Electronics and instrument assemblers need to pick up small, delicate parts with light pick-and-place robots. Hard jaws mark the parts, and suction cups find no flat to seal on. We need a family of gentle grippers worked by air, in four sizes. Some parts are taken by an upright round shank, others by a shallow flat-sided boss with edges 1 to 1.5 mm high.

Dealers stock the grippers by size. Users fit them with a spanner, then aim the fingers to any angle, where they must stay.

We sell 3,000 a year of each version. We have turning, milling, sheet-metal, plastics and rubber moulding shops, with outside casting, plating, springs, printing and extrusion.

| Per size | A | B | C | D |
|---|---|---|---|---|
| Payload by shank, g | 10 | 10 | 25 | 30 |
| Payload by boss, g | 10 | 12 | 30 | 40 |
| Shank diameter, mm | 2.5 | 4 | 4.5 | 6 |
| Shank height, up to, mm | 8 | 10 | 12 | 14 |
| Boss width, mm | 4.5 | 5.5 | 6.5 | 8.5 |
| Circle occupied when open, max, mm | 16 | 20 | 24 | 30 |
| Length below holder, max, mm | 27 | 32 | 40 | 45 |
| Mass, max, g | 6 | 8 | 15 | 20 |

| All sizes | |
|---|---|
| Air from the robot | −80 to +60 kPa, one line |
| Holder port | M5 × 0.8, 6 mm deep, gasketed flat face, tightened to 1 N m |
| Lift | 1 g acceleration, friction down to 0.5 |
| Part off centre | up to 1 mm |
| Force at each contact | 2 N max |
| Resistance, fingertip to holder | 0.1 MΩ to 1 GΩ |
| Part temperature | up to 120 °C |

---

**What the fingers must press with**

A lift at 1 g doubles the weight. With friction 0.5, the contacts together must press with four times the part's weight. For the 40 g boss that is 1.57 N, and for the 10 g shank 0.39 N. The ceiling is 2 N at any contact, so I need a gentle actuator whose force follows the air pressure.

A small piston with hinged jaws is the obvious candidate. In size A's 16 mm circle I might fit an 8 mm bore, which gives 0.08 × π/4 × 8² = 4 N at full vacuum. Seal friction is a large and changeable share of that, so the grip would wander. It also needs pivots, springs and soft pads.

Soft fingers with an air pocket in each avoid the friction. But three of them must close round a 2.5 mm shank, so each is only about 3 mm wide at the tip. With 0.75 mm walls the pocket is 1.5 mm wide and at least 8 mm deep. A core that slender bends in the mould, and uneven walls make uneven fingers.

So I keep the fingers solid and put one chamber above them. Its floor, the palm, is a thin dome. The inner part of each finger root sits on the palm and the outer part on the side wall. Vacuum lifts the palm and the fingers tip inward; pressure spreads them; vented, the rubber springs back. There are no joints.

**Two hands for two kinds of part**

A round shank wants three fingers at 120°, which centre it. Two parallel faces want two opposed fingers. That makes two forms in four sizes, eight bodies in all.

The shank sets the slim fingers' shape. An 8 mm shank must stand between them, so their gripping faces are almost upright below a short heel. A face sloping at 26° would come inward by 8 × tan 26° = 3.9 mm over that height, more than the whole tip radius of 2.1 mm. Under the heel the free height is 9.7, 11.9, 13.8 and 15.5 mm for A to D. Facets toward the centre let three fingers close together.

A boss needs no such height. Those fingers are shorter, 10 to 19 mm against 13.5 to 22, and wedge-shaped: deep at the root, where the bending moment is greatest, and thin at the tip. The slope of 26 to 28° would push the boss out, so each tip ends in an upright land 1.4 to 2 mm high. As the finger tips inward, the foot of the land leads and bears on the boss first.

**Does the palm push hard enough?**

I treat each finger as hinged in the middle of the side wall, 0.8 mm below the belt where the fingers start. Before the rubber takes its share, three-finger C has the least in hand for its load. Its thrust is 0.08 × π/4 × 14.1² = 12.5 N. A third of that acts about 3.7 mm inside the hinge, which gives 15.6 N mm. The finger needs 0.33 N × 18.7 mm = 6.2 N mm. The rest must bend the rubber. My estimates of what reaches each tip, on work half as wide as the gap, are:

| | Needed, N | At −60 kPa | At −80 kPa |
|---|---|---|---|
| Three A | 0.13 | 0.14 | 0.23 |
| Three B | 0.13 | 0.14 | 0.20 |
| Three C | 0.33 | 0.35 | 0.45 |
| Three D | 0.39 | 0.37 | 0.49 |
| Two A | 0.20 | 0.27 | 0.45 |
| Two B | 0.24 | 0.31 | 0.48 |
| Two C | 0.59 | 0.67 | 1.0 |
| Two D | 0.79 | 0.79 | 1.1 |

The shanks and bosses in the brief are a little wider than half the gap, so less stroke is lost in bending. Slippery parts at full lift still need −80 kPa.

The palm is 0.5 to 0.7 mm thick at its rim, where it flexes. Its middle is flat inside and 0.8 to 1.1 mm thick, so that it rises straight and doesn't snap to one side. Two fingers leave the flanks of the cup unstiffened, so in sizes A and C their chambers are narrower than the three-finger ones. That thickens the side wall from 0.75 to 0.95 mm in A and from 1.15 to 1.4 mm in C.

**Rubber that conducts, and a core that must come out**

Parts at 120 °C and a static path together point to carbon-filled silicone, post-cured, at 60 Shore A. With 10⁵ to 10⁷ Ω cm, the slimmest finger (13.5 mm long, about 10 mm² in section) gives 1.4 to 135 MΩ. The stoutest, on two-finger D (19 mm long, about 36 mm²), gives 0.5 to 53 MΩ. With the cup added I expect 0.5 to 200 MΩ.

At 3,000 of each a year, simple compression moulds suit. They part at the belt, where a 0.1 mm ridge shows the line. The fingers taper toward their tips and draw out of the lower plate. The core leaves through the collar, so I hold the chamber to one and a half times the bore: 10.5 over 7.0 mm in B, 15.6 over 10.4 mm in D. Every edge that the collar rides over is rounded.

**Holding and sealing without glue**

Glue would put an insulating film in the static path, and a clamp would add width and another piece. Instead the collar stretches over a flanged spigot and closes behind the flange. The bore is 9 to 13% smaller than the spigot's neck, and that squeeze is the seal. Size B is the lightest. Taking 1.2 MPa as the shear modulus, 2 × 1.2 × 0.10 × (1 − 7²/12.1²) gives about 0.16 MPa against 0.06 MPa of air.

The flange keeps the six flats of the bar. Its turned corners bed into the rubber and hold the fingers where the user aims them. This matters because an M5 stud stops at any angle.

One fitting for all sizes fails. Size D's core needs a 10.4 mm bore, which a 7.7 mm neck can't fill, while the large fitting's 13.2 mm flange is wider than size A's whole collar. Two fittings cover the range: 8 mm hexagon for A and B, 12 mm for C and D. Each is turned, threaded and drilled from hexagon bar, then tumbled and nickel plated.

Brass weighs about 10 g in the large fitting. Aluminium would save nearly 7 g, but its oxide insulates and the 15 and 20 g limits don't demand it. At 1 N m the 3.9 mm thread relief, bored 2 mm, sees about 114 MPa tension and at most 92 MPa shear, or 196 MPa combined. Half-hard brass bar yields at around 300 MPa.

**Putting it together**

Hold the body by its belt, wet the fitting with alcohol and push it in. The nose enters the collar's mouth, and the cone opens the bore by 27 to 31% to pass the flange. Let it dry before the leak test at −80 and +60 kPa, because a wet collar seals less well. Then measure resistance. The user screws in the stud and turns the body to aim it. There are no cables or sensors; air comes through the stud. A worn gripper is replaced with a spanner.

**Check against the brief**

- Payload: met by estimate at −80 kPa only, and narrowly for three-finger D. There the part's pull adds 0.20 × 5.9 / 21.2 = 0.06 N to the 0.39 N needed, which makes 0.45 N against the estimated 0.49 N. If D falls short, its palm needs a thinner rim. At −60 kPa the part's own pull on the fingers leaves only two-finger A and B with a useful margin on slippery parts. To be tested.
- Shank height: met, 9.7 to 15.5 mm.
- Boss edges: met. With the boss centred, size A's land grips edges up to about 2.3 mm high. With the boss 1 mm off centre the nearer finger tips in by only 3°, and its 1.5 mm land then grips edges up to 1.5 + 1.5 × sin 3° / tan 23° = 1.7 mm. Size B's 1.4 mm land, tipped by 5°, also reaches 1.7 mm. A 1.2 mm land would reach only about 1.3 mm on size A. The taller land leaves the finger slightly thinner above it.
- Part 1 mm off centre: the tightest is three-finger A at the top of its shank. It has 0.8 mm vented and about 1.4 mm spread, so it needs the pressure stroke. The spread of 6 to 10.5° is to be tested.
- Circle when open: met if the spread is as estimated, 14.1, 17.6, 21.4 and 27.1 mm.
- Length, fingers open: met, 24.3, 28.7, 35.8 and 39.8 mm.
- Mass: met by estimate, 4, 5, 12 and 14.5 g.
- Contact force: two-finger D presses hardest, an estimated 1.1 N on a boss half as wide as the gap and somewhat more on the 8.5 mm boss. With that boss 1 mm off centre the nearer finger bends less and presses harder still. I haven't shown that this stays under 2 N; it must be measured at −80 kPa before release.
- Resistance: 0.5 to 200 MΩ by calculation; to be tested on each body.
- 120 °C parts: within silicone's range at the fingertips. The seal on a warm, softened collar is to be tested, size B first.
- Air: one line serves both strokes; the seal at −80 and +60 kPa is to be tested.
- Port and torque: met. The studs are 4.4 and 5.2 mm long in a 6 mm port. The full thread is short, about 2 mm on the small stud, but the 1,000 N preload over its 19 mm² of thread is only 53 MPa of shear.
- Aiming: the fingers can be set to any angle; how firmly they stay is to be tested.

Some weak spots stay open. Nothing stops the spread, so the robot's regulator must hold +60 kPa. Vented fingers let go, so the robot's valve must trap the vacuum in a stop; I have yet to ask the buyer whether it can. Three-finger C's fingers touch at mid-length near −80 kPa, which its rating allows for. I have no figure yet for the palm's flex life, so bodies must be cycled until they fail, and I must ask the buyer how many picks they need.

design.py (build123d, millimetres) builds the pieces and their assembly, and ends with product, the parts list, where each made piece names the folder of its shop programs. Its other words: bodies: what moves as one, the first standing still; joins: how the copies of a body hold; joints: a tree, each at 0 in the pose drawn; order: each copy with the way it comes from, and how far; show: about six seconds of the product at work; stands: false if it is held, hung or bolted down; mounted: what a wall, door or bench holds; part_of: the larger machine; limbs: a latch, tab or flap that bends as part of its piece; carries: the load of its use; yearly: how many are made in a year; spec: the ratings, loads, sizes and flows of such a product; drives: what moves each axis; tools: tool points with their payload.

FILE: design.py
"""Pneumatic soft silicone grippers: sizes A to D, each with three slim fingers and with two wedge fingers.

A gripper is a one-piece rubber body on a hollow brass fitting. Vacuum draws the thin palm up into the
chamber and the fingers tip inward; pressure swells the palm and spreads them; vented, they spring back.
"""
import math
from collections import namedtuple

from build123d import *


# Fittings. The stud is M5 x 0.8 - 6g (ISO 261), for the M5 air port of a holder. It is a short pneumatic stud,
# tightened to 1 N m; the holder's gasket seals on the hexagon's turned top face.
STUD_D = 5
STUD_PITCH = 0.8
STUD_CHAMFER = 0.6
RELIEF_D = 3.9
AIR_BORE = 2
EDGE_BREAK = 0.2

# The spigot's flange keeps the six flats of the bar. Its corners, turned to flange_d, hook the collar's lip
# and bed into the stretched rubber, so that the fingers stay the way they are set
# The neck is so wide that these corners don't lift the lip's sealing edge, and the cone's nose enters the collar's mouth
Fitting = namedtuple("Fitting", "flats hex_h stud_l relief_l neck_d neck_l flange_d nose_d cone_l spigot_l")
SMALL = Fitting(flats=8, hex_h=2.5, stud_l=4.4, relief_l=1.3,
                neck_d=7.7, neck_l=2.4, flange_d=8.9, nose_d=6.7, cone_l=1.4, spigot_l=4.5)  # spigot
LARGE = Fitting(flats=12, hex_h=3, stud_l=5.2, relief_l=1.6,
                neck_d=11.6, neck_l=4, flange_d=13.2, nose_d=10.4, cone_l=2, spigot_l=7)  # spigot

# The rubber: carbon black makes it conduct, and the post-cure makes it bear heat
RUBBER = "carbon-filled antistatic silicone"
SHORE_A = 60
OHM_CM = (1e5, 1e7)  # from fingertip to stud this gives 0.5 to 200 megohms

# Cups: what lies above the fingers, alike for both forms of a size. Waist and belt count down from the top face, the throat up from the belt.
# The collar is drawn as moulded, overlapping the spigot; on the spigot it swells by 0.2 to 1.2 across
RIM_R = 0.3
CROWN = 0.1  # the collar is faintly barrel-shaped
RIDGE = 0.1  # the parting ridge stands out from the belt
RIDGE_H = 0.6
KNUCKLE_R = 0.65  # the palm's crown turns into its rim at this share of the belt's radius
KNUCKLE_DEPTH = 0.72  # and at this share of the dome's depth
LIP_SQUEEZE = 0.03  # the lip is this much longer than the neck; stretched, it shortens and drops in behind the flange
MOUTH = 0.3  # lead-in of the collar's bore
LIP_SLOPE = 45  # degrees; the lip's underside is a ramp, which rides off the core and which the flange's edge bites into
LIP_R = 0.15  # edge of the lip
GROOVE_R = 0.3  # root of the lip
FLOOR_R = 0.5  # between palm and side wall
THROAT_R = 1  # blends of the cone that the collar rides up when it leaves the core
CHAMBER_WIDEST = 0.6  # the chamber has its full width from this far above the belt

# The bore is 9 to 13% under the spigot's neck, so that even a wide, soft moulding seals once dry. A wet collar stays on at 1.5 times the working pressure.
Cup = namedtuple("Cup", "fitting collar_d waist belt_d belt dome bore_d groove_d throat")
CUP_A = Cup(SMALL, collar_d=11.3, waist=7, belt_d=11.1, belt=8, dome=2.6,
            bore_d=6.9, groove_d=8.1, throat=3)  # bore, groove and throat
CUP_B = Cup(SMALL, collar_d=12.1, waist=5.5, belt_d=13.6, belt=9, dome=3.3,
            bore_d=7, groove_d=8.2, throat=3.8)  # bore, groove and throat
CUP_C = Cup(LARGE, collar_d=15, waist=8.8, belt_d=16.4, belt=13, dome=3.7,
            bore_d=10.1, groove_d=12.1, throat=3.5)  # bore, groove and throat
CUP_D = Cup(LARGE, collar_d=17.5, waist=9.4, belt_d=20, belt=14.5, dome=4,
            bore_d=10.4, groove_d=12.2, throat=5)  # bore, groove and throat

# Fingers. Radii count from the stud's axis and lengths down from the belt. The heel is the inner part of the root.
BACK_EDGE_R = 0.6
FINGER_EDGE_R = 0.3
ROOT_R = 0.3
HEEL_SLOPE = 0.3

# Chambers. The wider the chamber, the harder the grip; it is at most half as wide again as the bore, which has to pass over the core.
# Two fingers leave the flanks unstiffened, so their side wall is kept thick enough not to fold under a full vacuum.
# The palm flexes at its thin rim. Its middle is flat inside and thicker, so that it rises straight and doesn't snap to one side.
Chamber = namedtuple("Chamber", "d rim middle")
CHAMBER_3A = Chamber(d=9.6, rim=0.5, middle=0.9)
CHAMBER_2A = Chamber(d=9.2, rim=0.55, middle=0.9)
CHAMBER_B = Chamber(d=10.5, rim=0.55, middle=0.8)
CHAMBER_3C = Chamber(d=14.1, rim=0.7, middle=1.1)
CHAMBER_2C = Chamber(d=13.6, rim=0.7, middle=1.1)
CHAMBER_D = Chamber(d=15.6, rim=0.6, middle=0.9)

# A wedge finger ends in a short upright land, which grips the work squarely where the slope would push it out
Hand = namedtuple("Hand", "cup chamber count length root_w tip_w back_r tip_r heel heel_r heel_w grip_r land", defaults=(None, None, None))
THREE_A = Hand(CUP_A, CHAMBER_3A, 3, length=13.5, root_w=4.2, tip_w=3, back_r=5.3, tip_r=2.1, heel=3.5, heel_r=1.5, heel_w=1.2, grip_r=2)
THREE_B = Hand(CUP_B, CHAMBER_B, 3, length=17, root_w=5.4, tip_w=3.6, back_r=6.7, tip_r=3.6, heel=4.8, heel_r=2, heel_w=1.6, grip_r=3)
THREE_C = Hand(CUP_C, CHAMBER_3C, 3, length=19.5, root_w=6.4, tip_w=4.4, back_r=7.8, tip_r=4, heel=5.4, heel_r=2.5, heel_w=1.8, grip_r=3.8)
THREE_D = Hand(CUP_D, CHAMBER_D, 3, length=22, root_w=8, tip_w=5.6, back_r=9.7, tip_r=5.4, heel=6.2, heel_r=2.7, heel_w=2, grip_r=5)
TWO_A = Hand(CUP_A, CHAMBER_2A, 2, length=10, root_w=4.6, tip_w=4, back_r=5.3, tip_r=3.7, heel=3.6, heel_r=1.3, land=1.5)
TWO_B = Hand(CUP_B, CHAMBER_B, 2, length=13, root_w=5.8, tip_w=5, back_r=6.7, tip_r=4.8, heel=5, heel_r=1.5, land=1.4)
TWO_C = Hand(CUP_C, CHAMBER_2C, 2, length=15.5, root_w=7, tip_w=6, back_r=8.1, tip_r=5.8, heel=5.6, heel_r=1.7, land=1.6)
TWO_D = Hand(CUP_D, CHAMBER_D, 2, length=19, root_w=8.4, tip_w=7.2, back_r=9.9, tip_r=7.4, heel=6.7, heel_r=2, land=2)

# Each gripper: where it stands, how far its fingers and its hexagon are turned, and its ratings.
# spread: degrees at +60 kPa. grip, peak_grip: newtons at each fingertip on work half as wide as the gap, at -60 and -80 kPa.
# payload: grams; at -60 kPa the fingers hold three times as much with a friction of 1, and twice as much with 0.6. Ratings are estimates
Gripper = namedtuple("Gripper", "hand x y turn hex_turn spread grip peak_grip payload")
GRIPPERS = {
    "Three-finger body A": Gripper(THREE_A, -40.5, 75, 79, 10, spread=8, grip=0.14, peak_grip=0.23, payload=10),
    "Three-finger body B": Gripper(THREE_B, -17, 79, 82, -10, spread=7.5, grip=0.14, peak_grip=0.2, payload=10),
    "Three-finger body C": Gripper(THREE_C, 8, 88, 98, 8, spread=9, grip=0.35, peak_grip=0.45, payload=25),
    "Three-finger body D": Gripper(THREE_D, 35.5, 91.5, 98, 32, spread=10.5, grip=0.37, peak_grip=0.49, payload=30),
    "Two-finger body A": Gripper(TWO_A, 38, -64, 27, 30, spread=6, grip=0.27, peak_grip=0.45, payload=10),
    "Two-finger body B": Gripper(TWO_B, 19.5, -72, 12, 38, spread=6, grip=0.31, peak_grip=0.48, payload=12),
    "Two-finger body C": Gripper(TWO_C, -1, -81, 30, 22, spread=7, grip=0.67, peak_grip=1, payload=30),
    "Two-finger body D": Gripper(TWO_D, -30.5, -92, 2, 6, spread=8.5, grip=0.79, peak_grip=1.1, payload=40),
}
PRESSURE_BAR = 0.6
STROKE_SECONDS = 0.1  # set by the robot's valve and hose
HINGE_DROP = 0.8  # wall, palm and finger all bend; this is taken as a hinge so far under the belt, in the middle of the wall
CLOSED_PLAY = 0.05  # each fingertip's distance from touching, when closed


def fitting(size):
    """Hexagon, stud and flanged spigot, drilled through. The origin lies in the hexagon's underside."""
    stud_r, relief_r, corner_r = STUD_D / 2, RELIEF_D / 2, size.flats / math.sqrt(3)
    neck_r, flange_r = size.neck_d / 2, size.flange_d / 2
    top, relief_top = size.hex_h + size.stud_l, size.hex_h + size.relief_l
    with BuildPart() as part:
        # Head, with the edges of its corners broken
        Cylinder(corner_r + EDGE_BREAK, size.hex_h, align=(Align.CENTER, Align.CENTER, Align.MIN))
        chamfer(part.edges().filter_by(GeomType.CIRCLE), 2 * EDGE_BREAK)
        # Spigot: cone, flange and neck
        with BuildSketch(Plane.XZ):
            Polygon((0, -size.spigot_l), (size.nose_d / 2, -size.spigot_l), (flange_r, size.cone_l - size.spigot_l), (flange_r, -size.neck_l - EDGE_BREAK),
                    (flange_r - EDGE_BREAK, -size.neck_l), (neck_r, -size.neck_l), (neck_r, 0), (0, 0), align=None)
        revolve(axis=Axis.Z)
        # The flats of the bar, on head and flange
        with BuildSketch():
            RegularPolygon(size.flats / 2, 6, major_radius=False)
        extrude(amount=size.spigot_l, both=True, mode=Mode.INTERSECT)
        # Stud, with its thread relief
        with BuildSketch(Plane.XZ):
            Polygon((0, size.hex_h), (relief_r, size.hex_h), (relief_r, relief_top), (stud_r, relief_top + stud_r - relief_r),
                    (stud_r, top - STUD_CHAMFER), (stud_r - STUD_CHAMFER, top), (0, top), align=None)
        revolve(axis=Axis.Z)
        # Air bore, chamfered at its mouth
        with Locations(Plane.XY.offset(top)):
            CounterSinkHole(AIR_BORE / 2, AIR_BORE / 2 + EDGE_BREAK, counter_sink_angle=90)
    return part.part


def finger_side(hand, back_r, width):
    """The corners of one side of a finger's section, from the back to the heel. A slim finger has a facet, so that three can meet."""
    half = width / 2
    corner = math.sqrt(back_r ** 2 - half ** 2)
    if hand.count == 3:
        return [(corner, half), ((hand.tip_r + corner) / 2, half), (hand.heel_r, hand.heel_w / 2)]
    return [(corner, half), (hand.heel_r, half)]


def finger_section(hand, back_r, width):
    """A round back between two flat sides."""
    side = finger_side(hand, back_r, width)
    other_side = [(x, -y) for x, y in reversed(side)]
    with BuildSketch() as section:
        with BuildLine():
            ThreePointArc(other_side[-1], (back_r, 0), side[0])
            Polyline(*side, *other_side)
        make_face()
        fillet(section.vertices().group_by(Axis.X)[-1], BACK_EDGE_R)
    return section.sketch


def finger(hand):
    """One solid finger on the +X side, hanging from the belt at z = 0."""
    root = finger_section(hand, hand.cup.belt_d / 2, hand.root_w)
    tip = finger_section(hand, hand.back_r, hand.tip_w)
    bend = (hand.grip_r, -hand.heel - HEEL_SLOPE) if hand.count == 3 else (hand.tip_r, hand.land - hand.length)
    with BuildPart() as part:
        loft([root, Plane.XY.offset(-hand.length) * tip])
        with BuildSketch(Plane.XZ):  # the gripping face, under the heel
            Polygon((0, -hand.heel), (0, -hand.length), (hand.tip_r, -hand.length), bend, (hand.heel_r, -hand.heel), align=None)
        extrude(amount=hand.root_w, both=True, mode=Mode.SUBTRACT)
        inner = part.edges().filter_by_position(Axis.X, 0, hand.tip_r + FINGER_EDGE_R)
        ends = part.edges().group_by(Axis.Z)
        fillet([edge for edge in inner + ends[0] if edge not in ends[-1]], FINGER_EDGE_R)
    return part.part


def dome(cup):
    """The palm's outside, from the axis to the belt: the arc of its crown and the arc of its rim."""
    knuckle = (KNUCKLE_R * cup.belt_d / 2, -KNUCKLE_DEPTH * cup.dome)
    crown = Edge.make_tangent_arc((0, -cup.dome), (1, 0), knuckle)
    return crown, Edge.make_tangent_arc(knuckle, crown % 1, (cup.belt_d / 2 - RIDGE, 0))


def skin(hand):
    """The outside of a body: collar, flare, belt, domed palm and fingers. The origin lies in the belt."""
    cup = hand.cup
    collar_r, belt_r = cup.collar_d / 2, cup.belt_d / 2
    rim, waist = (collar_r - CROWN, cup.belt), (collar_r - CROWN, cup.belt - cup.waist)
    one_finger = finger(hand)
    with BuildPart() as part:
        with BuildSketch(Plane.XZ.rotated((0, 0, 180 / hand.count))) as profile:  # between two fingers
            with BuildLine():
                Polyline((0, -cup.dome), (0, cup.belt), rim)
                ThreePointArc(rim, (collar_r, cup.belt - cup.waist / 2), waist)
                Polyline(waist, (belt_r, RIDGE_H), (belt_r + RIDGE, 0), (belt_r - RIDGE, 0))
                add(dome(cup))
            make_face()
            fillet(profile.vertices().group_by(Axis.Y)[-1].sort_by(Axis.X)[-1], RIM_R)
        revolve(axis=Axis.Z)
        with PolarLocations(0, hand.count):
            add(one_finger)
        roots = part.edges(Select.NEW).filter_by_position(Axis.Z, -cup.dome, -RIDGE)
        fillet(roots, ROOT_R)
    return part.part


def chamber(hand):
    """The round room in a body: the spigot's seat, a thick throat that bears the vacuum, and the chamber over the palm"""
    cup, size, rim = hand.cup, hand.cup.fitting, hand.chamber.rim
    bore_r, groove_r, chamber_r = cup.bore_d / 2, cup.groove_d / 2, hand.chamber.d / 2
    hook, spigot_end = cup.belt - size.neck_l * (1 + LIP_SQUEEZE), cup.belt - size.spigot_l
    rise = (groove_r - bore_r) / 2 * math.tan(math.radians(LIP_SLOPE))
    lip, lip_root, groove_end = (bore_r, hook + rise), (groove_r, hook - rise), (groove_r, spigot_end + size.cone_l)
    seat_end, throat, widest = (bore_r, spigot_end), (bore_r, cup.throat), (chamber_r, CHAMBER_WIDEST)
    flat, floor_middle = hand.chamber.middle - cup.dome, (0, rim - cup.dome)
    floor_knuckle, floor_rim = (arc @ 1 + (arc % 1).rotate(Axis.Z, 90) * rim for arc in dome(cup))
    with BuildPart() as part:
        with BuildSketch(Plane.XZ) as profile:
            # Flat floor, side wall, throat and seat
            Polygon((0, flat), (chamber_r, flat), widest, throat, seat_end, groove_end, lip_root, lip,
                    (bore_r, cup.belt - MOUTH), (bore_r + MOUTH, cup.belt), (0, cup.belt), align=None)
            # The palm's rim, evenly thick
            with BuildLine():
                crown = TangentArc(floor_middle, floor_knuckle, tangent=(1, 0))
                TangentArc(floor_knuckle, floor_rim, tangent=crown % 1)
                Polyline(floor_rim, (floor_rim.X, cup.belt), (0, cup.belt), floor_middle)
            make_face(mode=Mode.INTERSECT)
            # Every edge that the collar passes over is round
            fillet(profile.vertices().group_by(Axis.X)[-1].sort_by(Axis.Y)[0], FLOOR_R)
            for corner, radius in ((widest, THROAT_R), (throat, THROAT_R), (seat_end, FLOOR_R), (groove_end, FLOOR_R), (lip_root, GROOVE_R), (lip, LIP_R)):
                fillet(profile.vertices().sort_by_distance(corner)[0], radius)
        revolve(axis=Axis.Z)
    return part.part


def body(hand):
    """The one-piece rubber body: its skin less its chamber."""
    outside, room = skin(hand), chamber(hand)
    with BuildPart() as part:
        add(outside)
        add(room, mode=Mode.SUBTRACT)
    return part.part


def make_small_fitting():
    return fitting(SMALL)


def make_large_fitting():
    return fitting(LARGE)


def make_three_finger_body_a():
    return body(THREE_A)


def make_three_finger_body_b():
    return body(THREE_B)


def make_three_finger_body_c():
    return body(THREE_C)


def make_three_finger_body_d():
    return body(THREE_D)


def make_two_finger_body_a():
    return body(TWO_A)


def make_two_finger_body_b():
    return body(TWO_B)


def make_two_finger_body_c():
    return body(TWO_C)


def make_two_finger_body_d():
    return body(TWO_D)


def stand(name):
    """A body, standing on its fingertips."""
    g = GRIPPERS[name]
    return Location((g.x, g.y, g.hand.length), (0, 0, g.turn))


def seat(name):
    """The fitting on top of that body."""
    g = GRIPPERS[name]
    return Location((g.x, g.y, g.hand.length + g.hand.cup.belt), (0, 0, g.hex_turn))


def hinge_r(hand):
    return (hand.cup.belt_d + hand.chamber.d) / 4


def closed_angle(hand):
    """How far the fingers tip in until they meet: two at the axis, three at the edges of their facets."""
    meet_r = CLOSED_PLAY
    if hand.count == 3:
        _, (facet_r, facet_half), (heel_r, heel_half) = finger_side(hand, hand.back_r, hand.tip_w)
        tip_half = heel_half + (facet_half - heel_half) * (hand.tip_r - heel_r) / (facet_r - heel_r)
        meet_r += tip_half / math.tan(math.radians(60))
    inward, down = hinge_r(hand) - hand.tip_r, hand.length - HINGE_DROP
    angle = math.asin((hinge_r(hand) - meet_r) / math.hypot(inward, down)) - math.atan2(inward, down)
    return math.floor(2 * math.degrees(angle)) / 2


def fingers(name):
    """Each finger bends with the part of the palm over it. Closing is positive."""
    g = GRIPPERS[name]
    hand, out = g.hand, g.hand.cup.belt_d
    low, high, half = -hand.length - 1, -RIDGE, hand.root_w / 2 + ROOT_R
    if hand.count == 2:
        boxes = [[[0, -half, low], [out, half, high]], [[-out, -half, low], [0, half, high]]]
    else:
        far = -out / 4 - half
        boxes = [[[ROOT_R, -half, low], [out, half, high]], [[far, 0, low], [ROOT_R, out, high]], [[far, -out, low], [ROOT_R, 0, high]]]
    limbs = []
    for k, box in enumerate(boxes):
        way = Vector(1, 0).rotate(Axis.Z, g.turn + k * 360 / hand.count)
        limbs.append({"name": f"{hand.count}{name[-1]} finger {k + 1}", "of": f"{name}-1", "box": box,
                      "at": [*(Vector(g.x, g.y, hand.length - HINGE_DROP) + way * hinge_r(hand))], "axis": [-way.Y, way.X, 0],
                      "range": [-g.spread, closed_angle(hand)]})
    return limbs


def drive(name, limb):
    """The chamber is the actuator: its wall stands still, and its palm takes all the fingers with it."""
    g = GRIPPERS[name]
    arm = (g.hand.length - HINGE_DROP) / 1000
    return {"joint": limb["name"], "by": [limb["of"], limb["name"]], "rated": round(g.grip * arm, 4), "peak": round(g.peak_grip * arm, 4),
            "speed": limb["range"][1] / STROKE_SECONDS}


def air_way(name):
    """From the mouth of the stud to the chamber over the palm."""
    g = GRIPPERS[name]
    cup, size = g.hand.cup, g.hand.cup.fitting
    mouth = g.hand.length + cup.belt + size.hex_h + size.stud_l - STUD_CHAMFER
    return {"of": "air", "bar": PRESSURE_BAR, "in": [g.x, g.y, mouth], "out": [g.x, g.y, g.hand.length], "bore": AIR_BORE - EDGE_BREAK}


def fitting_entry(folder, size):
    thread = {"male": True, "d": STUD_D, "pitch": STUD_PITCH, "from": [0, 0, size.hex_h + size.stud_l], "to": [0, 0, size.hex_h + size.relief_l]}
    return {"folder": folder, "material": "brass C360", "finish": "nickel", "threads": [thread]}


ON_SMALL = [name for name, g in GRIPPERS.items() if g.hand.cup.fitting is SMALL]
ON_LARGE = [name for name, g in GRIPPERS.items() if g.hand.cup.fitting is LARGE]
FITTING_OF = {**{name: f"Small fitting-{k}" for k, name in enumerate(ON_SMALL, 1)},
              **{name: f"Large fitting-{k}" for k, name in enumerate(ON_LARGE, 1)}}
FINGERS = [limb for name in GRIPPERS for limb in fingers(name)]
SPREAD = {limb["name"]: limb["range"][0] for limb in FINGERS}
CLOSED = {limb["name"]: limb["range"][1] for limb in FINGERS}
VENTED = {limb["name"]: 0 for limb in FINGERS}

if __name__ == "__main__":
    small_fitting, large_fitting = make_small_fitting(), make_large_fitting()
    assembly = Compound(children=[
        stand("Three-finger body A") * make_three_finger_body_a(),  # Three-finger body A-1
        stand("Three-finger body B") * make_three_finger_body_b(),  # Three-finger body B-1
        stand("Three-finger body C") * make_three_finger_body_c(),  # Three-finger body C-1
        stand("Three-finger body D") * make_three_finger_body_d(),  # Three-finger body D-1
        stand("Two-finger body A") * make_two_finger_body_a(),  # Two-finger body A-1
        stand("Two-finger body B") * make_two_finger_body_b(),  # Two-finger body B-1
        stand("Two-finger body C") * make_two_finger_body_c(),  # Two-finger body C-1
        stand("Two-finger body D") * make_two_finger_body_d(),  # Two-finger body D-1
        *[seat(name) * small_fitting for name in ON_SMALL],  # Small fitting
        *[seat(name) * large_fitting for name in ON_LARGE],  # Large fitting
    ])

product = {
    "name": "Pneumatic soft silicone grippers, sizes A to D with three and with two fingers",
    "yearly": 3000,  # of each gripper
    "part_of": "pick-and-place robot",
    "pieces": {
        **{name: {"folder": name.lower().replace("-", "_").replace(" ", "_"), "material": "silicone", "finish": "#1a1b22 rubber"} for name in GRIPPERS},
        "Small fitting": fitting_entry("small_fitting", SMALL),
        "Large fitting": fitting_entry("large_fitting", LARGE),
    },
    "bodies": {"grippers": []},
    # The collar stretches over the flange and closes behind it; its lip lies between flange and hexagon, and seals on the neck.
    # An M5 stud stops at any angle, so the fingers are aimed after mounting: at the holder's stem, or by turning the body on its spigot.
    "joins": [[FITTING_OF[name], f"{name}-1", "snap"] for name in GRIPPERS],
    "joints": [],
    "limbs": FINGERS,
    # Supply: air alone, -80 to +60 kPa through each stud, from the robot's ejector, regulator and valves.
    # A gripper has no cable, board or sensor; static drains through rubber and fitting to the earthed holder.
    "drives": [drive(name, limb) for name in GRIPPERS for limb in fingers(name)],
    "tools": [{"on": f"{name}-1", "at": [g.x, g.y, 0], "payload_kg": g.payload / 1000} for name, g in GRIPPERS.items()],
    "carries": [{"on": [limb["name"] for limb in fingers(name)], "newtons": g.payload / 100} for name, g in GRIPPERS.items()],
    "stands": False,
    "mounted": list(FITTING_OF.values()),
    # Each body is held by its belt while its fitting, wetted with alcohol, is pushed in.
    "order": [step for name in GRIPPERS for step in (
        {"put": [f"{name}-1"], "from": [0, 0, 1], "travel": 10},
        {"put": [FITTING_OF[name]], "from": [0, 0, 1], "travel": 10})],
    "show": [{"move": SPREAD, "seconds": 1}, {"move": CLOSED, "seconds": 1.8}, {"move": CLOSED, "seconds": 1},
             {"move": SPREAD, "seconds": 1.4}, {"move": VENTED, "seconds": 0.8}],
    "spec": {
        "grams": 71,  # an estimate for all eight: 4, 5, 12 and 14.5 for sizes A to D
        "mates": [[copy, f"M{STUD_D}"] for copy in FITTING_OF.values()],
        # The chamber is a dead end that air enters and leaves by the stud, and it also takes -80 kPa; "out" lies inside it
        "flows": [air_way(name) for name in GRIPPERS],
        "loads": [{"in": f"{name}-1", "bar": PRESSURE_BAR} for name in GRIPPERS],
    },
}
